Laboratories and biobanks freeze many thousands of small liquid samples and must find each one again years later. They need a rack of 96 coded screw cap storage tubes, of the 1.4 mL class, with a locking cover. Staff handle it in gloves. Automated stores pick single tubes from above and put them back at any angle. Capping heads turn the caps while the tubes stand in the rack. Samples are costly, so the last drops must be reachable from above, and the sample must not wet the thread. If a rack is knocked over, the tubes must stay in place.

Racks stand side by side on crowded instrument decks, open or closed, and in stacks in freezers. They are wiped with 70% ethanol. We expect to sell 100,000 filled sets a year.

| Need | Target or limit |
|---|---|
| Footprint, open or closed (ANSI/SLAS 1) | 127.76 x 85.48 mm, ±0.25 |
| Tube positions (ANSI/SLAS 4) | 12 x 8 at 9 mm; A1 at 14.38 and 11.24 mm |
| Tube mouth off its position | 0.4 mm at most |
| Height, closed | 62 mm at most |
| Mass, empty, complete | 270 g at most |
| Sample per tube | 1.1 mL, still below the closure when frozen (+9%) |
| Tightness | 2 bar inside for 10 s |
| Torque of capping heads | 70 N mm |
| Code, read from below | 3 mm square, at most 2 mm above the bench |
| Force to lock or unlock, only the base held | 5 to 20 N |
| Upward pull on the locked cover | 15 N |
| Stack | 10 filled racks |
| Temperature | -80 to +100 °C |
| Factory cost, complete set | 18 euros at most |

---

**What the brief adds up to**

A filled rack at the mass limit weighs 270 g + 96 x 1.1 g = 376 g, or 3.7 N. The lowest cover of a stack of ten carries nine of these, 33 N, or 30 N at the design's 236 g. The 15 N pull equals four filled racks. A frozen sample needs 1.1 x 1.09 = 1.2 mL below the closure. The cost limit leaves under 0.19 euros for each closed, coded tube, so 9.6 million tubes a year can't each have loose extra parts.

**Decisions**

1. **Sharing out the 9 mm pitch.** Caps of 8.8 mm leave 0.2 mm between neighbours. With a 6.5 mm bore, each side has (8.8 - 6.5) / 2 = 1.15 mm for everything: 0.475 of cap skirt, 0.25 of thread and 0.425 of neck. An internal thread would be wetted by the sample, so the thread goes outside the neck. The tube is 48 mm long and holds 1.405 mL to the brim. A 5.5 mm bore would allow thicker walls, but would have to be (6.5 / 5.5)² x 46.5 = 65 mm deep, over the height limit. The closure reaches 2.3 mm down and takes 33.2 mm² x 2.3 = 0.08 mL, which leaves 1.33 mL.

2. **A seal without a ring.** An O-ring would add 9.6 million parts and as many fitting operations, which the cost limit rules out. The cap instead has a thin open lip, 0.35 mm thick, with a bead drawn 0.16 mm larger than the bore. Pressure inside spreads the lip. The mouth flares to 6.74 mm, so the 6.66 mm bead enters freely. The cap's ceiling then lands on the rim and stops the screwing. At 2 bar the neck sees 0.2 x 3.25 / 0.425 = 1.5 MPa.

3. **One turn to close.** The thread engages over about 2.25 mm. A single start of 0.75 mm pitch would need three turns; three starts need one, and take up on three sides together.

4. **Holding the tube against the capping head.** A square tube would resist the torque, but a picker would have to present it at one of four angles. An 8 mm square round a 6.5 mm bore is also 2.4 mm thick at its corners and 0.75 at its flats. The tube is therefore round, with eight pointed ribs on its foot. These slide off pointed teeth in the cell floor, 25° a side, into notches. One rib point is 0.5 mm longer, so it meets the teeth first and alone decides which way the tube turns. At 70 N mm and a radius of 3.1 mm, each rib carries 70 / 3.1 / 8 = 2.8 N on an upright flank, so torque doesn't lift the tube.

5. **Tube mouths on their grid.** A conical ring seat centres the foot, and round guides follow the tube's taper with 0.095 mm a side up to 29.5 mm above the bench. The rim, at 49 mm, can then lean by 0.095 x 42.5 / 23 = 0.18 mm along a row, and by about 0.20 mm diagonally, where the cell's corners interrupt the guides.

6. **A code seen through the floor.** Each cell floor has a 5.85 mm window. The tube's foot passes through it and ends 1.0 mm above the bench. A black base is moulded onto the clear tube; its code face is 4.6 mm across, which takes a 3 mm square, and lies 0.2 mm inside a guard rim. A separate label or disc would need its own fitting step.

7. **Where the lock can go.** From cap to footprint edge there is 14.38 - 4.4 = 9.98 mm at the ends, but only 11.24 - 4.4 = 6.84 mm at the long sides. A latch 7.1 mm deep plus a 1.3 mm recess wall fits only at the ends. A hinged lid would swing outside the footprint, so the cover lifts right off.

8. **Light to seat, firm when locked.** Plain snaps that hold 15 N need more than 15 N to pull off, over open shelves of samples, and would lift the rack with them. So the two jobs are split. A hook at each end of the cover hangs on two straps of 1.8 x 1.05 mm and clicks 1.0 mm under the edge of a deck slot with well under 1 N: bending both straps that far takes 3 x 2350 x 0.35 / 17.6³ = 0.5 N. A sliding latch then pushes an 11 mm wide blade behind the hook, which has no room left to retreat. The blade's 4° wedge is too shallow for the hook to drive it out. The locked cover has about 0.35 mm of play.

9. **Feel of the latch.** It travels 5 mm. Two arms, 1.4 mm thick and 12 mm long, bend 0.75 mm to cross bumps in the recess. The strain is 1.5 x 1.4 x 0.75 / 12² = 1.1%. Each arm presses with 2350 x 5.8 x 1.4³ x 0.75 / (4 x 12³) = 4 N; on 35° ramps with friction of 0.25 that makes about 9 N to lock. Opening ramps of 45° take 2 x 4 x 1.25 / 0.75 = 13 N, but dry PC on PC can reach 0.5, and then 2 x 4 x 1.5 / 0.5 = 24 N, over the limit. Ramps of 35° would take 15 N; they aren't in the model yet. The arms are unstressed in both end positions, so they don't creep in storage. While a finger raises the latch, the blade still stands 0.6 mm below the recess floor when the noses clear the bumps, so the cover isn't pulled off first.

10. **Stacking.** The cover's flat top ends about 41.45 mm from the middle, and the next rack's skirt begins at 41.14. That overlap is only 0.3 mm, so six web feet inside the skirt also stand on the cover. Raised corners locate the skirt with 0.3 mm of play. A latch 19.4 mm tall, left up, would stand 1.6 mm above the stacking face, as high as the corners, so the next rack would sit crooked on it, and with both left up could slide off. The latch is therefore 17.6 mm tall and, left up, ends 0.2 mm below that face. This leaves a gloved finger 12.8 mm of pocket height instead of 14.6. The next rack then sits flat, but on a cover that isn't locked. Nothing warns of this yet: the recess needs a mark that a raised latch uncovers.

11. **Materials.** Rack, cover and latches are PC. It stays tough at -80 °C and shrinks about 0.6%, or 0.8 mm over the rack's length; PP would shrink about 1.5%, or 1.9 mm, against a tolerance of ±0.25. Tube, code base and cap are medical PP, because the lip stays squeezed for years and PC under lasting stress can craze in ethanol.

**Making**

All pieces are injection moulded; these volumes pay for the tools. Nothing is bought in.

- Rack: 1.6 mm skirt, 1.2 mm deck, 0.5° draft. It is fed at a middle post that ends 1.5 mm above the base, so the drilled-off sprue never touches the bench.
- Cover: clear, 1.2 mm walls, straight draw. Windows let the core reach the bumps, and the cavity reaches the barbs between the straps.
- Latch: one shape for both ends, drawn front to back, with bar and legs cored. A slide forms the thumb hollow.
- Tube: first shot, gated under the foot where the code base covers the mark. A polished pin forms the bore, so no parting line crosses the seal.
- Code base: second shot, fused to the tube while it is still on its pin.
- Cap: the centre pin draws first, so the lip can bend inward and free its bead; then the thread sleeve unscrews.

**Assembly**

1. Mould tube and code base, then laser the code and verify it.
2. Drop 96 tubes into the rack.
3. Screw on the caps with controlled torque.
4. Seat the cover until both hooks click.
5. Snap the latches in from above and press them down.
6. Scan and bag.

**Check against the brief**

- Footprint: met, 127.76 x 85.48 mm; the latches stay inside it, and the cover, pushed to one side, passes it by 0.02 mm, within the tolerance.
- Tube positions: met, 9 mm pitch, A1 at 14.38 and 11.24 mm.
- Tube mouth: not shown yet. Play takes 0.20 mm of the 0.4 at worst; moulding error, to be measured on the first pieces, must stay within the rest.
- Closed height: met, 55.8 mm against 62.
- Empty mass: met, 236 g against 270.
- Sample: met, 1.33 mL below the closure against 1.2.
- Last drops: they gather on a 0.8 mm flat in the V bottom, straight below the mouth; what a tip leaves is to be measured.
- Tightness at 2 bar: to be tested. Neck stress is low, but the lip decides.
- Torque of 70 N mm: to be tested, with the self-alignment of the ribs.
- Code: met, 4.6 mm face for a 3 mm square, 1.2 mm above the bench against 2.
- Latch force: missed with friction of 0.5, about 15 N to lock but 24 N to unlock against 20; the opening ramps must change to 35°, and the force is to be tested. The latch then resists a knock less firmly than with 45°, and this is measured before release.
- Pull of 15 N: to be tested. The straps see 7.5 / (2 x 1.8 x 1.05) = 2 MPa in plain tension, and 5 MPa at one end when its latch is raised with 20 N; bending and shock must still be worked.
- Knocked over: the locked cover lets tubes rise only 0.5 + 0.35 = 0.85 mm, so they stay in their cells; whether the lock survives the fall is to be tested.
- Stack of ten: to be tested. The cover's side walls see about 0.1 MPa; its roof beside the web feet is to be worked before release.
- Temperature: to be tested. PP is brittle at -80 °C, so a frozen tube dropped by itself may crack. If it does, the tube needs a tougher grade.
- Wiping with 70% ethanol: to be tested on the PC pieces, where moulding stress can cause crazing.
- Cost: not costed; material, machine time and tools must be summed against the 18 euros. The moulded seal, the fused code base, the single latch shape and the absence of bought parts serve it.

Two more points stay open. Neighbouring caps that lean toward each other by 0.18 mm each can touch across their 0.2 mm gap; if trials show drag, the guides need less play. In a full rack, fingers can at best pinch a corner tube, so the others need a picker; the buyer must say whether that will do.

design.py (build123d, millimetres) builds the pieces and their assembly, and ends with product, the parts list, where each made piece names the folder of its shop programs. Its other words: bodies: what moves as one, the first standing still; joins: how the copies of a body hold; joints: a tree, each at 0 in the pose drawn; after: joints that move first; holds_by: the pair that keeps a setting, or hand, or load; lifts_off: kept on by its weight, or free to be pulled out; stops: copies that meet at the end of a range; followers: pushed along until they touch; order: each copy with the way it comes from, and how far; show: about six seconds of the product at work; comes_out: pulls right out; tube: a soft hose that may be pinched shut; limbs: a latch, tab or flap that bends as part of its piece; carries: the load of its use; yearly: how many are made in a year; spec: the ratings, loads, sizes and flows of such a product.

FILE: design.py
"""96-place rack of 1.4 mL screw cap storage tubes, with a locking cover."""
from math import radians, tan

from build123d import *


DRAFT = 0.5
WALL = 1.2
PLAY = 0.25

# Rack
FOOT_L, FOOT_W, FOOT_R = 127.76, 85.48, 2  # ANSI/SLAS 1 footprint
COLUMNS, ROWS, PITCH = 12, 8, 9  # ANSI/SLAS 4 well positions
LEDGE_Z, DECK_Z = 26, 30
DECK_CUT, DECK_LEAD = 6.2, 0.4  # the cut corners mark row H
GROOVE_X, GROOVE_R, GROOVE_DEPTH = 56, 1.5, 0.35
MARKS, MARK_D, MARK_Y, MARK = 6, 3, 38.3, 0.1  # ejector marks along the deck
CELL, CELL_LEAD = 7.7, 0.5
GUIDE_D = 8  # round guides, sunk into those walls, keep the tube upright
SKIRT, BLOCK_WALL = 1.6, 1.4
FLOOR_Z, FLOOR_T = 3.3, 3.2  # cell floors
WINDOW_D, SEAT_D = 5.85, 7  # code window and bore of the ring seat
NOTCH_W, NOTCH_H, ROOF = 1.1, 1, 25  # twist-lock notches; the teeth between them are pointed, ROOF degrees a side
WEBS, WEB_T, WEB_PITCH = 3, 1.5, 36  # webs that back the long sides against a gripper
WEB_FOOT = 4.5  # their feet stand on the cover below in a stack
POST_D, POST_Z = 3, 1.5  # gate post under the middle; it ends above the base, and its sprue is drilled off

# Tube and code base, heights from the underside
TUBE_Z, TUBE_H = 1, 48
BODY_D, HEEL_D = 8.05, 7.4  # 0.2 under the guides at every height
COLLAR_D, COLLAR_H = 8.4, 0.8
BORE_D, TUBE_WALL, SEAL_H = 6.5, 0.6, 2.5  # 1.40 mL to the brim, for a working volume of 1.11
V_TIP_Z, V_TOP_Z = 1.5, 2.6
STEM_D, STEM_Z = 5.6, 4.6
SHOULDER_Z = FLOOR_Z + FLOOR_T - TUBE_Z
KEYS, KEY_D, KEY_W, KEY_Z = 8, 6.7, 0.8, FLOOR_Z - TUBE_Z  # twist-lock ribs, pointed below KEY_Z
CODE_H, CODE_D, CODE_GUARD, SPIGOT_D, SPIGOT_H = 1.4, 4.6, 0.2, 4.3, 0.6
PIP_D, PIP_H = 1, 0.1  # the base closes round the pip that the tube's gate leaves
# The 9 mm pitch and the bore for 1.4 mL leave 1.15 a side, which neck, thread and skirt share, as on all tubes of this kind
THREAD_D, THREAD_PITCH, STARTS = 7.85, 0.75, 3  # round closure thread, 0.25 deep
THREAD_L = STARTS * THREAD_PITCH  # shut in one turn
NECK_H, NECK_LEAD = 3.7, 0.3
FLARE, FLARE_H = 0.12, 0.6  # lead-in of the mouth

# Cap, heights from the skirt's edge
CAP_D, CAP_H, CAP_R, CAP_BAND = 8.8, 7, 0.6, 0.7
FLUTES, FLUTE_R, FLUTE, FLUTE_TILT = 48, 0.2, 0.03, 0.8  # round flutes, shallow over the thread and deeper toward the top
SOCKET_D, SOCKET_LEAD, SPLINES, SPLINE_D, SPLINE_W = 5.2, 0.5, 8, 6.7, 1.2
CEILING_Z, CAP_WALL = 3.5, 0.7
LIP_D, LIP_T, LIP_Z = BORE_D, 0.35, 1.2  # open sealing lip, which the pressure inside spreads
BEAD_D, BEAD_Z, BEAD_LAND = BORE_D + 0.16, 1.7, 0.15  # its bead, drawn unsqueezed, 2.5% over the bore
MOUTH_D, THREAD_Z = 7.95, CEILING_Z - NECK_LEAD - THREAD_L  # lead-in under the thread
CAP_Z = TUBE_Z + TUBE_H - CEILING_Z

# Cover, heights from its rim
COVER_L, COVER_W, COVER_H, COVER_R = 127.3, 85, 28.2, 0.8
COVER_GROOVE = 0.2
SILL_Z, CHEEK = 5.4, 1.3  # floor and walls of the latch recess
WING_Z, WING_Y = 25, 38  # the ends slope down to the recess
LUG_H, LUG_L, LUG_RAMP, LUG_PLAY = 1.6, 7, 17, 0.3  # stacking corners
DIMPLE_D, GATE_PAD_D, GATE_PAD = 2.5, 5, 0.6
DIMPLE = DIMPLE_D / 2 / tan(radians(59))
DECK_L, DECK_W = COVER_L - 2 * (WALL + PLAY), COVER_W - 2 * (WALL + PLAY)

# Latch: x outward from its back, z from the feet of its legs
LATCH_X, LATCH_Z = 56.1, LEDGE_Z + SILL_Z
LATCH_D, LATCH_W, LATCH_H, FRAME = 7.1, 39.6, 17.6, 4.8  # left up, it ends 0.2 under the stacking face
DISH_L, DISH_W, DISH = 32, 4.4, 0.4
POCKET_W, POCKET_H, POCKET_R, PLATE_X = LATCH_W - 2 * FRAME, LATCH_H - FRAME, 2, 3.6
PLATE_BACK = 2.2
LATCH_WALL, LATCH_PLAY, TRAVEL, SLIT, LAND = 1.5, 0.15, 5, 1, 0.4
BLADE_L, BLADE_LEAD = 4.5, 0.35  # the pocket's plate runs on down, and wedges the cover's hook into the deck
WEDGE = tan(radians(4))  # self-locking, but the hook's pressure falls off as soon as it rises
EAR, EAR_D, EAR_H, EAR_Z, EAR_TOP = 2.7, 5.8, 1, 15.5, 17.5  # guides behind the lips of the recess; the upper one is thicker, to carry the arm
ARM_GAP, ARM_Z = 1.3, EAR_H + SLIT  # detent arms
NOSE, NOSE_RAMP = 0.9, 1.3  # their noses cross a bump of the recess, going down on ramps of 35 degrees
HOLD_RAMP = 0.9  # steeper ramps, of 45 degrees, keep the latch locked
NOSE_Z = ARM_Z + NOSE_RAMP + LAND
TOOTH, TOOTH_D, TOOTH_Z = 1.9, 2.6, 4.4  # upper stop: a square tooth behind each nose, in a window of the recess
RECESS_X, MOUTH_Y = LATCH_X - LATCH_PLAY, LATCH_W / 2 + LATCH_PLAY
CREST_Y = MOUTH_Y + EAR
CHEEK_Y = CREST_Y + NOSE
BUMP_Z = NOSE_Z - HOLD_RAMP * LATCH_PLAY / NOSE

# The cover's hooks, measured as the latch
HOOK_W, HOOK_T, HOOK_TIP = 11, 1.1, -5.2
STRAP_W, STRAP_T = 1.8, 1.05  # each hangs on two light spring straps behind the latch
BARB_W, CATCH, HOOK_PLAY = 5, 1, 0.1  # its barb reaches under the deck's edge, at 45 degrees
BEVEL = 0.7  # of that edge
HEAD_X = PLATE_BACK - HOOK_PLAY
HOOK_X = HEAD_X - HOOK_T
ROOT_X = -LATCH_PLAY - LATCH_H * tan(radians(DRAFT))
BARB_Z = DECK_Z - WALL + BEVEL - LATCH_Z
BARB_TIP = (HOOK_X - HOOK_PLAY - CATCH, BARB_Z - HOOK_PLAY - CATCH)
SLOT_W = HOOK_W + 3 * SLIT

ENDS = PolarLocations(0, 2).locations
WELLS = GridLocations(PITCH, PITCH, COLUMNS, ROWS).locations  # H1 first
ON_SILL = Pos(LATCH_X, 0, SILL_Z)
KEY_PLANES = [Plane.YZ.rotated((0, 0, 360 * (k + 0.5) / KEYS)) for k in range(KEYS)]
FROM_X, UPRIGHT = (Align.MIN, Align.CENTER), (Align.CENTER, Align.CENTER, Align.MIN)


def lean(height):
    """How far a drafted wall moves over this height."""
    return height * tan(radians(DRAFT))


def downward(z):
    """A level plane whose sketches are drawn out downward."""
    return Plane((0, 0, z), x_dir=(1, 0, 0), z_dir=(0, 0, -1))


def dimple(face):
    """What the point of the drill that takes off a sprue leaves in this face."""
    with BuildPart(face.offset(-DIMPLE)) as point:
        Cone(0, DIMPLE_D / 2, DIMPLE, align=UPRIGHT)
    return point.part


def corner_grooves(width, depth, height):
    """The four upright grooves in the long sides."""
    with BuildPart() as grooves:
        with GridLocations(2 * GROOVE_X, width + 2 * (GROOVE_R - depth), 2, 2):
            Cone(GROOVE_R, GROOVE_R + lean(height), height, align=UPRIGHT)
    return grooves.part


def cell():
    """The room for one tube: square cell, round guides, conical ring seat, and pointed teeth round the code window."""
    floor_top, mouth = FLOOR_Z + FLOOR_T, Plane.XY.offset(DECK_Z - CELL_LEAD)
    seat_z = floor_top - (SHOULDER_Z - STEM_Z) * (HEEL_D - SEAT_D) / (HEEL_D - STEM_D - 2 * lean(STEM_Z))
    funnel = NOTCH_W / 2 + (FLOOR_T - NOTCH_H) * tan(radians(ROOF))
    with BuildPart() as notches:
        with BuildSketch(*KEY_PLANES):
            Polygon((0, FLOOR_Z), (NOTCH_W / 2, FLOOR_Z), (NOTCH_W / 2, FLOOR_Z + NOTCH_H), (funnel, floor_top), (0, floor_top), align=None)
            mirror(about=Plane.YZ)
        extrude(amount=CELL / 2)
        Cylinder(SEAT_D / 2, floor_top, align=UPRIGHT, mode=Mode.INTERSECT)
    with BuildPart() as room:
        with BuildSketch(mouth):
            Rectangle(CELL, CELL)
        extrude(amount=floor_top - DECK_Z + CELL_LEAD)
        draft(room.faces().sort_by(Axis.Z)[1:-1], mouth, -DRAFT)
        with BuildSketch(mouth):
            Rectangle(CELL, CELL)
        extrude(amount=CELL_LEAD)
        draft(room.faces().filter_by_position(Axis.Z, DECK_Z - CELL_LEAD, DECK_Z - CELL_LEAD / 4), mouth, -45)
        with BuildSketch(Plane.XZ):
            Polygon((0, FLOOR_Z), (WINDOW_D / 2, FLOOR_Z), (WINDOW_D / 2, seat_z), (SEAT_D / 2, seat_z), (HEEL_D / 2, floor_top),
                    (GUIDE_D / 2 - lean(DECK_Z - floor_top), floor_top), (GUIDE_D / 2, DECK_Z), (0, DECK_Z), align=None)
        revolve()
        add(notches.part)
    return room.part


def rack_hollow():
    """The open underside, round the block of cells and its webs."""
    under_deck = DECK_Z - WALL
    with BuildPart() as hollow:
        with BuildSketch():
            RectangleRounded(FOOT_L - 2 * SKIRT, FOOT_W - 2 * SKIRT, FOOT_R - SKIRT)
        extrude(amount=LEDGE_Z - SKIRT, taper=DRAFT)
        with BuildSketch(Plane.XY.offset(LEDGE_Z - SKIRT)) as step:
            Rectangle(DECK_L - 2 * WALL, DECK_W - 2 * WALL)
            chamfer(step.vertices().group_by(Axis.Y)[0], DECK_CUT - WALL / 2)
        extrude(amount=under_deck - LEDGE_Z + SKIRT, taper=DRAFT)
        with BuildSketch(downward(under_deck)):
            RectangleRounded((COLUMNS - 1) * PITCH + CELL + 2 * BLOCK_WALL, (ROWS - 1) * PITCH + CELL + 2 * BLOCK_WALL, BLOCK_WALL)
        extrude(amount=under_deck - FLOOR_Z, taper=DRAFT, mode=Mode.SUBTRACT)
        with BuildSketch(downward(under_deck)):
            with GridLocations(WEB_PITCH, 0, WEBS, 1):
                Rectangle(WEB_T, FOOT_W)
        extrude(amount=under_deck - FLOOR_Z, taper=DRAFT, mode=Mode.SUBTRACT)
        with BuildSketch(downward(under_deck)):
            with GridLocations(WEB_PITCH, FOOT_W - WEB_FOOT, WEBS, 2):
                Rectangle(WEB_T, WEB_FOOT)
        extrude(amount=under_deck, taper=DRAFT, mode=Mode.SUBTRACT)
        with Locations((0, 0, POST_Z)):
            Cone(POST_D / 2, POST_D / 2 + lean(FLOOR_Z), FLOOR_Z - POST_Z, align=UPRIGHT, mode=Mode.SUBTRACT)
    return hollow.part


def deck_slot():
    """The slot that hook and blade fill between them, bevelled below for the barb."""
    edge, front, under = LATCH_X + HOOK_X - HOOK_PLAY, LATCH_X + PLATE_X + LATCH_PLAY, DECK_Z - WALL
    with BuildPart() as slot:
        with BuildSketch(Plane.XZ):
            Polygon((edge - BEVEL, under), (front, under), (front, DECK_Z), (edge, DECK_Z), (edge, under + BEVEL), align=None)
        extrude(amount=SLOT_W / 2, both=True)
    return slot.part


def make_rack():
    room, slot = cell(), deck_slot()
    with BuildPart() as rack:
        with BuildSketch():
            RectangleRounded(FOOT_L, FOOT_W, FOOT_R)
        extrude(amount=LEDGE_Z, taper=DRAFT)
        add(corner_grooves(FOOT_W, GROOVE_DEPTH, LEDGE_Z), mode=Mode.SUBTRACT)
        with BuildSketch(Plane.XY.offset(LEDGE_Z)) as deck:
            Rectangle(DECK_L, DECK_W)
            chamfer(deck.vertices().group_by(Axis.Y)[0], DECK_CUT)
            fillet(deck.vertices(), 1)
        extrude(amount=DECK_Z - LEDGE_Z, taper=DRAFT)
        chamfer(rack.edges().group_by(Axis.Z)[-1], DECK_LEAD)
        with BuildSketch(downward(DECK_Z)):
            with GridLocations(2 * PITCH, 2 * MARK_Y, MARKS, 2):
                Circle(MARK_D / 2)
        extrude(amount=MARK, mode=Mode.SUBTRACT)
        add([rack_hollow(), dimple(downward(POST_Z))], mode=Mode.SUBTRACT)
        with Locations(*ENDS):
            add(slot, mode=Mode.SUBTRACT)
        with Locations(*WELLS):
            add(room, mode=Mode.SUBTRACT)
    return rack.part


def recess(grow=0, cheek=0):
    """What one end of the cover lacks: the sloping wings and the latch's guide; grown by the walls, what its inside lacks."""
    back, sill, top = RECESS_X - cheek, SILL_Z - grow, COVER_H + LUG_H
    flare = lean(top - sill)
    with BuildPart() as room:
        with BuildSketch(Plane.YZ.offset(back - flare)):
            Polygon((-MOUTH_Y, WING_Z - grow), (MOUTH_Y, WING_Z - grow), (WING_Y, COVER_H - grow), (WING_Y, top),
                    (-WING_Y, top), (-WING_Y, COVER_H - grow), align=None)
        extrude(amount=2 * LATCH_D)
        with BuildSketch(downward(top)):
            with Locations((back - flare, 0)):
                Rectangle(EAR_D + 2 * (LATCH_PLAY + grow + flare), 2 * (CHEEK_Y + cheek + flare), align=FROM_X)
                Rectangle(2 * LATCH_D, 2 * (MOUTH_Y + grow + flare), align=FROM_X)
        extrude(amount=top - sill, taper=DRAFT)
    return room.part


def cover_hollow():
    with BuildPart() as hollow:
        with BuildSketch():
            RectangleRounded(COVER_L - 2 * WALL, COVER_W - 2 * WALL, FOOT_R - WALL)
        extrude(amount=COVER_H - WALL, taper=DRAFT)
        fillet(hollow.edges().group_by(Axis.Z)[-1], WALL / 3)
        end = recess(WALL, CHEEK)
        with Locations(*ENDS):
            add(end, mode=Mode.SUBTRACT)
        with Locations((0, 0, COVER_H - WALL - GATE_PAD)):
            Cone(DIMPLE_D / 2, GATE_PAD_D / 2, GATE_PAD, align=UPRIGHT, mode=Mode.SUBTRACT)
    return hollow.part


def cheek_bumps():
    """In both sides of one recess, the bump that the latch's nose crosses between its two ends."""
    wall, low = CHEEK_Y + LAND, BUMP_Z + HOLD_RAMP
    high, rise = ARM_Z + TRAVEL + NOSE_RAMP * LATCH_PLAY / NOSE, NOSE_RAMP * (NOSE + LAND) / NOSE
    with BuildPart() as bumps:
        with BuildSketch(Plane.YZ.offset(TOOTH_D + LAND)):
            Polygon((CREST_Y, low), (CHEEK_Y, BUMP_Z), (wall, BUMP_Z), (wall, high + rise), (CREST_Y, high), align=None)
        extrude(amount=EAR_D - TOOTH_D)
        mirror(about=Plane.XZ)
    return ON_SILL * bumps.part


def cheek_windows():
    """The windows under and behind those bumps, open below; their top edges stop the raised latch."""
    step, outside = TOOTH_D + LAND, CHEEK_Y + CHEEK + PLAY
    with BuildPart() as windows:
        with Locations((step, outside, -WALL)):
            Box(step + LATCH_PLAY, CHEEK + PLAY, WALL + TOOTH_Z + TRAVEL, align=(Align.MAX, Align.MAX, Align.MIN))
            Box(EAR_D + PLAY - step, outside - CREST_Y, WALL + BUMP_Z, align=(Align.MIN, Align.MAX, Align.MIN))
        mirror(about=Plane.XZ)
    return ON_SILL * windows.part


def hook_opening():
    """The gap in the back and floor of one recess, for hook and blade."""
    with BuildPart() as opening:
        with BuildSketch(Plane.XY.offset(-WALL)):
            with Locations((PLATE_X + PLAY, 0)):
                Rectangle(LATCH_D, SLOT_W, align=(Align.MAX, Align.CENTER))
        extrude(amount=WALL + LATCH_H, taper=DRAFT)
    return ON_SILL * opening.part


def cover_hook():
    """It slips in and out of the deck with a fraction of the rack's weight, unless the latch's blade stands behind its head."""
    tip_x, tip_z = BARB_TIP
    with BuildPart() as hook:
        with BuildSketch(Plane.XZ.offset(HOOK_W / 2)):  # straps
            Polygon((ROOT_X, LATCH_H), (ROOT_X - STRAP_T, LATCH_H), (HOOK_X - STRAP_T, 0), (HOOK_X - STRAP_T, -STRAP_T),
                    (HOOK_X, -WALL), (HOOK_X, 0), align=None)
        extrude(amount=-STRAP_W)
        mirror(about=Plane.XZ)
        with BuildSketch(Plane.XZ):  # head
            Polygon((HOOK_X, 0), (HOOK_X, tip_z - PLAY), (HOOK_X + LAND, HOOK_TIP), (HEAD_X - WEDGE * HOOK_TIP, HOOK_TIP),
                    (HEAD_X + WEDGE * PLAY, -PLAY), (HEAD_X - PLAY, 0), align=None)
        extrude(amount=HOOK_W / 2, both=True)
        draft(hook.faces().filter_by(Axis.Y), Plane.XY, -DRAFT)
        with BuildSketch(Plane.XZ):  # barb, between the straps
            Polygon((HOOK_X, BARB_Z), BARB_TIP, (tip_x, tip_z - PLAY), (HOOK_X + LAND, HOOK_TIP), (HOOK_X + LAND, BARB_Z), align=None)
        extrude(amount=BARB_W / 2, both=True)
    return ON_SILL * hook.part


def stacking_lug():
    """An angle rib that locates the skirt of the next rack."""
    x, y = FOOT_L / 2 - SKIRT - LUG_PLAY, FOOT_W / 2 - SKIRT - LUG_PLAY
    top = COVER_H + LUG_H
    foot = COVER_H - (COVER_H - WING_Z) * (WING_Y - y + LUG_RAMP) / (WING_Y - MOUTH_Y)
    with BuildPart() as lug:
        with BuildSketch(Plane.YZ.offset(x)):
            Polygon((y - LUG_RAMP, foot), (WING_Y, COVER_H), (y, COVER_H), (y, top), (y - WALL, top), align=None)
        extrude(amount=-WALL)
        with Locations((x, y, top)):
            Box(LUG_L, WALL, LUG_H, align=Align.MAX)
        fillet(lug.edges().filter_by(Axis.Z).group_by(Axis.Y)[-1], COVER_R)
    return lug.part


def make_cover():
    end, lug = recess(), stacking_lug()
    openings, catches = [hook_opening(), cheek_windows()], [cover_hook(), cheek_bumps()]
    with BuildPart() as cover:
        with BuildSketch():
            RectangleRounded(COVER_L, COVER_W, FOOT_R)
        extrude(amount=COVER_H, taper=DRAFT)
        fillet(cover.edges().group_by(Axis.Z)[-1], COVER_R)
        add(corner_grooves(COVER_W, COVER_GROOVE, COVER_H), mode=Mode.SUBTRACT)
        with Locations(*ENDS):
            add(end, mode=Mode.SUBTRACT)
        add(cover_hollow(), mode=Mode.SUBTRACT)
        with Locations(*ENDS):
            add(openings, mode=Mode.SUBTRACT)
            add([*catches, lug, lug.mirror(Plane.XZ)])
        add(dimple(Plane.XY.offset(COVER_H)), mode=Mode.SUBTRACT)
    return cover.part


def latch_coring():
    """Hollows in the back of the bar and legs, and room for the hook behind the plate."""
    inner = FRAME - LATCH_WALL
    with BuildPart() as coring:
        with BuildSketch(Plane.YZ):
            with Locations((0, LATCH_H - FRAME / 2)):
                Rectangle(LATCH_W - 2 * LATCH_WALL, inner - LATCH_WALL)
            with Locations(*[(side * (LATCH_W - FRAME) / 2, (LATCH_H - inner) / 2) for side in (-1, 1)]):
                Rectangle(inner - LATCH_WALL, LATCH_H - inner - 2 * LATCH_WALL)
        extrude(amount=LATCH_D - LATCH_WALL, taper=DRAFT)
        with BuildSketch(Plane.YZ):
            Rectangle(POCKET_W, 2 * (LATCH_H - LATCH_WALL))
        extrude(amount=PLATE_BACK, taper=DRAFT)
    return coring.part


def thumb_hollow():
    with BuildPart() as hollow:
        with BuildSketch(downward(LATCH_H)):
            with Locations((LATCH_D / 2, 0)):
                SlotOverall(DISH_L, DISH_W, rotation=90)
        extrude(amount=DISH, taper=75)
    return hollow.part


def make_latch():
    flare, side = lean(LATCH_D - PLATE_X), LATCH_W / 2
    leg, arm, ear = side - SLIT, side + ARM_GAP, side + EAR
    with BuildPart() as latch:
        with BuildSketch(Plane.YZ):
            Rectangle(LATCH_W, LATCH_H, align=(Align.CENTER, Align.MIN))
        extrude(amount=LATCH_D, taper=DRAFT)
        fillet(latch.edges().group_by(Axis.X)[-1], 0.3)
        with BuildSketch(Plane.YZ) as guides:  # two ears a side; a detent arm hangs from the upper one
            Polygon((leg, EAR_Z), (arm, EAR_Z), (arm, ARM_Z), (ear, ARM_Z), (ear + NOSE, NOSE_Z - LAND), (ear + NOSE, NOSE_Z),
                    (ear, NOSE_Z + HOLD_RAMP), (ear, EAR_TOP), (leg, EAR_TOP), align=None)
            fillet(guides.vertices().sort_by_distance((arm, EAR_Z))[0], ARM_GAP / 2)
            Polygon((leg, 0), (ear, 0), (ear, EAR_H), (leg, EAR_H), align=None)
            mirror(about=Plane.YZ)
        extrude(amount=EAR_D, dir=(1, 0, 0), taper=DRAFT)
        with BuildSketch(Plane.YZ):  # stop teeth
            Polygon((ear - LAND, ARM_Z), (ear, ARM_Z), (ear + TOOTH, TOOTH_Z - LAND), (ear + TOOTH, TOOTH_Z), (ear - LAND, TOOTH_Z), align=None)
            mirror(about=Plane.YZ)
        extrude(amount=TOOTH_D, dir=(1, 0, 0), taper=DRAFT)
        with BuildSketch(Plane.ZY.offset(-LATCH_D)):  # finger pocket
            RectangleRounded(2 * (POCKET_H + flare), POCKET_W + 2 * flare, POCKET_R)
        extrude(amount=LATCH_D - PLATE_X, taper=DRAFT, mode=Mode.SUBTRACT)
        add([latch_coring(), thumb_hollow()], mode=Mode.SUBTRACT)
        with BuildSketch(Plane.XZ) as blade:
            Polygon((PLATE_BACK, LAND), (PLATE_BACK, 0), (PLATE_BACK + WEDGE * BLADE_L, -BLADE_L), (PLATE_X, -BLADE_L), (PLATE_X, LAND), align=None)
            chamfer(blade.vertices().group_by(Axis.Y)[0], BLADE_LEAD)
        extrude(amount=HOOK_W / 2, both=True)
    return latch.part


def make_code_base():
    with BuildPart() as base:
        Cone(STEM_D / 2, STEM_D / 2 + lean(CODE_H), CODE_H, align=UPRIGHT)
        chamfer(base.edges().sort_by(Axis.Z)[0], CODE_GUARD / 2)
        with BuildSketch():  # the code face lies inside a guard rim
            Circle(CODE_D / 2)
        extrude(amount=CODE_GUARD, mode=Mode.SUBTRACT)
        with BuildSketch(Plane.XY.offset(CODE_H)):  # it fuses to the tube's spigot, and shrinks onto it
            Circle(SPIGOT_D / 2)
        extrude(amount=-SPIGOT_H, mode=Mode.SUBTRACT)
        with Locations((0, 0, CODE_H - SPIGOT_H)):
            Hole(PIP_D / 2, PIP_H)
    return base.part


def tube_bore():
    """A V bottom in a well that follows the foot, so that the wall stays even."""
    well, mitre = STEM_D / 2 - TUBE_WALL, TUBE_WALL * tan(radians(22.5))
    with BuildPart() as bore:
        with BuildSketch(Plane.XZ):
            Polygon((0, V_TIP_Z), (0.4, V_TIP_Z), (well + lean(V_TOP_Z), V_TOP_Z), (well + lean(STEM_Z + mitre), STEM_Z + mitre),
                    (HEEL_D / 2 - TUBE_WALL, SHOULDER_Z + mitre), (BORE_D / 2, TUBE_H - SEAL_H),
                    (BORE_D / 2, TUBE_H - FLARE_H), (BORE_D / 2 + FLARE, TUBE_H), (0, TUBE_H), align=None)
        revolve()
    return bore.part


def make_tube():
    neck_z, spigot_z, half = TUBE_H - NECK_H, CODE_H - SPIGOT_H, KEY_W / 2
    with BuildPart() as tube:
        with BuildSketch(Plane.XZ):
            Polygon((0, spigot_z), (SPIGOT_D / 2, spigot_z), (SPIGOT_D / 2, CODE_H), (STEM_D / 2 + lean(CODE_H), CODE_H),
                    (STEM_D / 2 + lean(STEM_Z), STEM_Z), (HEEL_D / 2, SHOULDER_Z), (BODY_D / 2, neck_z - 2 * COLLAR_H),
                    (COLLAR_D / 2, neck_z - COLLAR_H), (COLLAR_D / 2, neck_z), (THREAD_D / 2, neck_z),
                    (THREAD_D / 2, TUBE_H - NECK_LEAD), (THREAD_D / 2 - NECK_LEAD / 2, TUBE_H), (0, TUBE_H), align=None)
        revolve()
        # Twist-lock ribs: one point is longer, so that it alone decides which way the tube turns
        for planes, point_z in ((KEY_PLANES[:1], CODE_H + 0.05), (KEY_PLANES[1:], KEY_Z - 0.35)):
            with BuildSketch(*planes):
                Polygon((0, point_z), (half, KEY_Z), (half + lean(FLOOR_T), SHOULDER_Z), (0, SHOULDER_Z), align=None)
                mirror(about=Plane.YZ)
            extrude(amount=KEY_D / 2)
        add(tube_bore(), mode=Mode.SUBTRACT)
    return tube.part


def make_cap():
    floor_z, lip, lip_in = CEILING_Z + CAP_WALL, LIP_D / 2, LIP_D / 2 - LIP_T
    with BuildPart() as cap:
        with BuildSketch(Plane.XZ) as section:
            Polygon((0, CEILING_Z), (lip_in - lean(CEILING_Z - LIP_Z), CEILING_Z), (lip_in, LIP_Z), (lip - 0.1, LIP_Z),
                    (BEAD_D / 2, BEAD_Z), (BEAD_D / 2, BEAD_Z + BEAD_LAND), (lip, 2 * BEAD_Z + BEAD_LAND - LIP_Z), (lip, CEILING_Z),
                    (THREAD_D / 2, CEILING_Z), (THREAD_D / 2, THREAD_Z), (MOUTH_D / 2, 0), (CAP_D / 2, 0),
                    (CAP_D / 2, CEILING_Z - 0.5), (CAP_D / 2 - lean(CAP_H - CEILING_Z + 0.5), CAP_H),
                    (SOCKET_D / 2 + SOCKET_LEAD, CAP_H), (SOCKET_D / 2, CAP_H - SOCKET_LEAD),
                    (SOCKET_D / 2 - lean(CAP_H - floor_z), floor_z), (0, floor_z), align=None)
            fillet(section.vertices().group_by(Axis.Y)[-1].sort_by(Axis.X)[-1], CAP_R)
        revolve()
        with Locations((0, 0, CAP_BAND)), PolarLocations(CAP_D / 2 + FLUTE_R - FLUTE, FLUTES):  # grip flutes
            Cylinder(FLUTE_R, CAP_H, rotation=(0, -FLUTE_TILT, 0), align=UPRIGHT, mode=Mode.SUBTRACT)
        with BuildSketch(downward(CAP_H)):  # splines for the driver
            with PolarLocations(SPLINE_D / 2, SPLINES):
                RectangleRounded(1.5 * SPLINE_W, SPLINE_W, SPLINE_W / 3, align=(Align.MAX, Align.CENTER))
        extrude(amount=CAP_H - floor_z, taper=DRAFT, mode=Mode.SUBTRACT)
    return cap.part


THREAD = {"d": THREAD_D, "pitch": THREAD_PITCH, "starts": STARTS}
NECK_THREAD = {**THREAD, "male": True, "from": [0, 0, TUBE_H], "to": [0, 0, TUBE_H - NECK_LEAD - THREAD_L]}
CAP_THREAD = {**THREAD, "male": False, "from": [0, 0, THREAD_Z], "to": [0, 0, CEILING_Z]}

if __name__ == "__main__":
    latch, code_base, tube, cap = make_latch(), make_code_base(), make_tube(), make_cap()
    assembly = Compound(children=[
        make_rack(),  # Rack-1
        Pos(0, 0, LEDGE_Z) * make_cover(),  # Cover-1
        *[end * Pos(LATCH_X, 0, LATCH_Z) * latch for end in ENDS],  # Latch
        *[well * Pos(0, 0, TUBE_Z) * code_base for well in WELLS],  # Code base
        *[well * Pos(0, 0, TUBE_Z) * tube for well in WELLS],  # Tube
        *[well * Pos(0, 0, CAP_Z) * cap for well in WELLS],  # Cap
    ])

COPIES = range(1, len(WELLS) + 1)
RACKED = ROWS + 1  # the copy at H2
H1_X, H1_Y, _ = WELLS[0].position
UP = [0, 0, 1]
LATCHES = (("right", "Latch-1", 1), ("left", "Latch-2", -1))
UNLOCKED = {f"{side} latch": TRAVEL for side, _, _ in LATCHES}
COVER_LIFT, TUBE_LIFT, CAP_OFF = 65, 30, 540
OPENED = {**UNLOCKED, "cover": COVER_LIFT}
CAP_SCREW = {"type": "screw", "axis": UP, "pitch": STARTS * THREAD_PITCH, "range": [0, CAP_OFF], "comes_out": True}  # free after 360, then lifted


def hook(side, way):
    near, far = sorted([way * (RECESS_X - 2 * CHEEK), way * (LATCH_X + PLATE_X)])
    return {"name": f"{side} hook", "of": "Cover-1", "axis": [0, -way, 0], "range": [0, 3], "after": UNLOCKED,
            "box": [[near, -(HOOK_W + SLIT) / 2, 0], [far, (HOOK_W + SLIT) / 2, SILL_Z + LATCH_H - 0.1]],
            "at": [way * (LATCH_X + ROOT_X - STRAP_T / 2), 0, LATCH_Z + LATCH_H]}


def detent_arm(side, copy, way, number, hand):
    near, far = sorted([hand * (LATCH_W + ARM_GAP) / 2, hand * (CREST_Y + TOOTH)])
    return {"name": f"{side} arm {number}", "of": copy, "axis": [-way * hand, 0, 0], "range": [0, 3.7],  # over the bump; 4, once, as the latch is snapped in
            "box": [[-1, near, EAR_H + SLIT / 2], [LATCH_D, far, EAR_Z - 0.1]],
            "at": [way * (LATCH_X + EAR_D / 2), way * hand * (LATCH_W + EAR + ARM_GAP) / 2, LATCH_Z + EAR_Z]}


def act(name, joint, grip, at, hold, by, curve):
    return {"act": name, "joint": joint, "from": curve[0][0], "to": curve[-1][0], "grip": grip, "at": at, "hold": hold,
            "by": by, "curve": curve, "source": "worked"}


HOOKS, LEFT_ARMS = ["right hook", "left hook"], ["left arm 1", "left arm 2"]
UNSCREWING = [[0, 50], [20, 36], [250, 30], [300, 2], [360, 1]]  # the bead drags until it leaves the bore
RACK_SIDE, COVER_SIDE = [0, -FOOT_W / 2, LEDGE_Z / 2], [0, -COVER_W / 2, LEDGE_Z + COVER_H / 2]
UNDER_BAR, ON_BAR = [1 - LATCH_X - LATCH_D, 0, LATCH_Z + POCKET_H], [-LATCH_X - LATCH_D / 2, 0, LATCH_Z + LATCH_H - DISH]
CAP_EDGE, CAP_SIDE, CAP_TOP = ([H1_X, H1_Y - CAP_D / 2 + inset, CAP_Z + z] for inset, z in ((0.1, 0), (0, CAP_H / 2), (0.8, CAP_H)))

product = {
    "name": "96-place rack of 1.4 mL screw cap storage tubes",
    "yearly": 100000,
    "pieces": {
        "Rack": {"folder": "rack", "material": "PC", "finish": "white plastic"},
        "Cover": {"folder": "cover", "material": "PC", "finish": "clear"},
        "Latch": {"folder": "latch", "material": "PC", "finish": "#f9a602 plastic"},
        "Code base": {"folder": "code_base", "material": "PP medical", "finish": "black plastic"},
        "Tube": {"folder": "tube", "material": "PP medical", "finish": "clear", "threads": [NECK_THREAD]},
        "Cap": {"folder": "cap", "material": "PP medical", "finish": "#8b8f98 plastic", "threads": [CAP_THREAD]},
    },
    "bodies": {"rack": ["Rack-1"], "cover": ["Cover-1"], **{f"{side} latch": [copy] for side, copy, _ in LATCHES},
               "tube": ["Tube-1", "Code base-1"], "cap": ["Cap-1"], "racked cap": [f"Cap-{RACKED}"]},
    "joins": [*[[f"Code base-{n}", f"Tube-{n}", "overmould"] for n in COPIES],  # the second shot, with the tube still on its core pin
              *[[f"Tube-{n}", "Rack-1", "rests"] for n in COPIES[1:]]],
    "joints": [
        *[{"name": f"{side} latch", "type": "slide", "on": "cover", "moves": f"{side} latch", "at": [way * LATCH_X, 0, LATCH_Z],
           "axis": UP, "range": [0, TRAVEL], "holds_by": [f"{side} arm 1", "Cover-1"]} for side, _, way in LATCHES],
        {"name": "cover", "type": "slide", "on": "rack", "moves": "cover", "at": [0, 0, LEDGE_Z], "axis": UP,
         "range": [0, COVER_LIFT], "after": UNLOCKED, "comes_out": True, "lifts_off": True},
        {"name": "tube", "type": "slide", "on": "rack", "moves": "tube", "at": [H1_X, H1_Y, TUBE_Z], "axis": UP,
         "range": [0, TUBE_LIFT], "after": OPENED, "comes_out": True, "lifts_off": True},
        {"name": "cap", **CAP_SCREW, "on": "tube", "moves": "cap", "at": [H1_X, H1_Y, CAP_Z],  # by hand, on the picked tube
         "after": {**OPENED, "tube": TUBE_LIFT}, "holds_by": ["Cap-1", "Tube-1"]},  # a driver turns it in the rack too
        {"name": "racked cap", **CAP_SCREW, "on": "rack", "moves": "racked cap", "at": [H1_X + PITCH, H1_Y, CAP_Z],  # by a driver
         "after": OPENED, "holds_by": [f"Cap-{RACKED}", f"Tube-{RACKED}"]},
    ],
    "stops": [*[{"joint": f"{side} latch", "at": 0, "between": [copy, "Cover-1"]} for side, copy, _ in LATCHES],
              *[{"joint": f"{side} latch", "at": TRAVEL, "between": [f"{side} arm 1", "Cover-1"]} for side, _, _ in LATCHES],  # and arm 2
              {"joint": "cover", "at": 0, "between": ["Cover-1", "Rack-1"]},
              {"joint": "tube", "at": 0, "between": ["Tube-1", "Rack-1"]},
              {"joint": "cap", "at": 0, "between": ["Cap-1", "Tube-1"]},
              {"joint": "racked cap", "at": 0, "between": [f"Cap-{RACKED}", f"Tube-{RACKED}"]}],
    "limbs": [*[hook(side, way) for side, _, way in LATCHES],
              *[detent_arm(*latch, number, hand) for latch in LATCHES for number, hand in ((1, 1), (2, -1))]],
    "followers": [*[{"joint": name, "between": [name, "Rack-1"], "toward": -1} for name in HOOKS],
                  *[{"joint": f"{side} arm {n}", "between": [f"{side} arm {n}", "Cover-1"], "toward": -1} for side, _, _ in LATCHES for n in (1, 2)]],
    "order": [
        {"put": ["Rack-1"]},
        *[step for n in COPIES for step in (
            {"group": f"tube {n}", "steps": [{"put": [f"Tube-{n}"]}, {"put": [f"Code base-{n}"], "from": [0, 0, -1], "travel": 5}]},
            {"put": [f"@tube {n}"], "from": UP, "travel": 50})],
        *[{"put": [f"Cap-{n}"], "from": UP, "travel": 10} for n in COPIES],
        {"put": ["Cover-1"], "from": UP, "travel": 30},
        {"put": ["Latch-1", "Latch-2"], "from": UP, "travel": 35},
    ],
    "show": [{"move": UNLOCKED, "seconds": 0.7}, {"move": {"cover": COVER_LIFT}, "seconds": 1},
             {"move": {"tube": TUBE_LIFT}, "seconds": 0.7}, {"move": {"cap": CAP_OFF, "racked cap": CAP_OFF}, "seconds": 1.2},
             {"move": {"cap": 0, "racked cap": 0}, "seconds": 0.9}, {"move": {"tube": 0}, "seconds": 0.6},
             {"move": {"cover": 0}, "seconds": 0.8}, {"move": dict.fromkeys(UNLOCKED, 0), "seconds": 0.5}],
    "carries": [{"on": ["Cover-1"], "newtons": 30}],  # nine filled racks stacked on it
    "spec": {
        "size": [FOOT_L, FOOT_W, LEDGE_Z + COVER_H + LUG_H], "grams": 236,
        "mates": [["Rack-1", "SBS plate"], ["Rack-1", "wells 96"]],
        "wetted": ["Tube-1", "Cap-1"], "meets": ["water", "ethanol"], "range_c": [-80, 100], "bar": 2,
        "loads": [{"in": "Tube-1", "bar": 2}, {"joint": "cap", "newton_metres": 0.07}],
        "acts": [
            {"act": "plate in nest", "mate": "SBS nest", "from": 10, "to": 0, "grip": "Rack-1", "at": RACK_SIDE,
             "by": [], "curve": [[10, -2.3], [0, -2.3]], "source": "worked"},
            act("lid latch open", "left latch", "Latch-2", UNDER_BAR, "Rack-1", LEFT_ARMS,
                [[0, 0], [0.7, 13], [0.9, 2], [3.8, 2], [4, -2], [TRAVEL, 0]]),
            act("plate lid off", "cover", "Cover-1", COVER_SIDE, "Rack-1", HOOKS, [[0, 0.4], [1, 1.6], [1.2, 0.5], [3, 0.4], [30, 0.4]]),
            act("tube from hole", "tube", "Cap-1", CAP_EDGE, "Rack-1", [], [[0, 0.01], [TUBE_LIFT, 0.01]]),  # with a picking tool
            act("screw cap open", "cap", "Cap-1", CAP_SIDE, "Tube-1", [["Cap-1", "Tube-1"]], UNSCREWING),
            act("screw cap close", "cap", "Cap-1", CAP_SIDE, "Tube-1", [["Cap-1", "Tube-1"]], [[360, 1], [300, 2], [265, 36], [15, 38], [0, 70]]),
            act("tube into hole", "tube", "Cap-1", CAP_TOP, "Rack-1", [], [[TUBE_LIFT, -0.01], [0, -0.01]]),
            act("screw cap open by driver", "racked cap", f"Cap-{RACKED}", [H1_X + PITCH + SPLINE_D / 2, H1_Y, CAP_Z + CAP_H - 1], "Rack-1",
                [[f"Cap-{RACKED}", f"Tube-{RACKED}"]], UNSCREWING),
            act("plate lid on", "cover", "Cover-1", COVER_SIDE, "Rack-1", HOOKS, [[30, -0.4], [3.1, -0.4], [1.9, 0.5], [1, -0.7], [0, -0.4]]),
            act("lid latch close", "left latch", "Latch-2", ON_BAR, "Rack-1", LEFT_ARMS,
                [[TRAVEL, 0], [3.9, 9], [3.7, 1.5], [0.9, 1.5], [0.7, -3], [0, 0]]),
            {"act": "lift", "mate": "bench", "from": 0, "to": 50, "grip": "Rack-1", "at": RACK_SIDE,
             "by": [], "curve": [[0, 2.3], [50, 2.3]], "source": "worked"},
        ],
    },
}
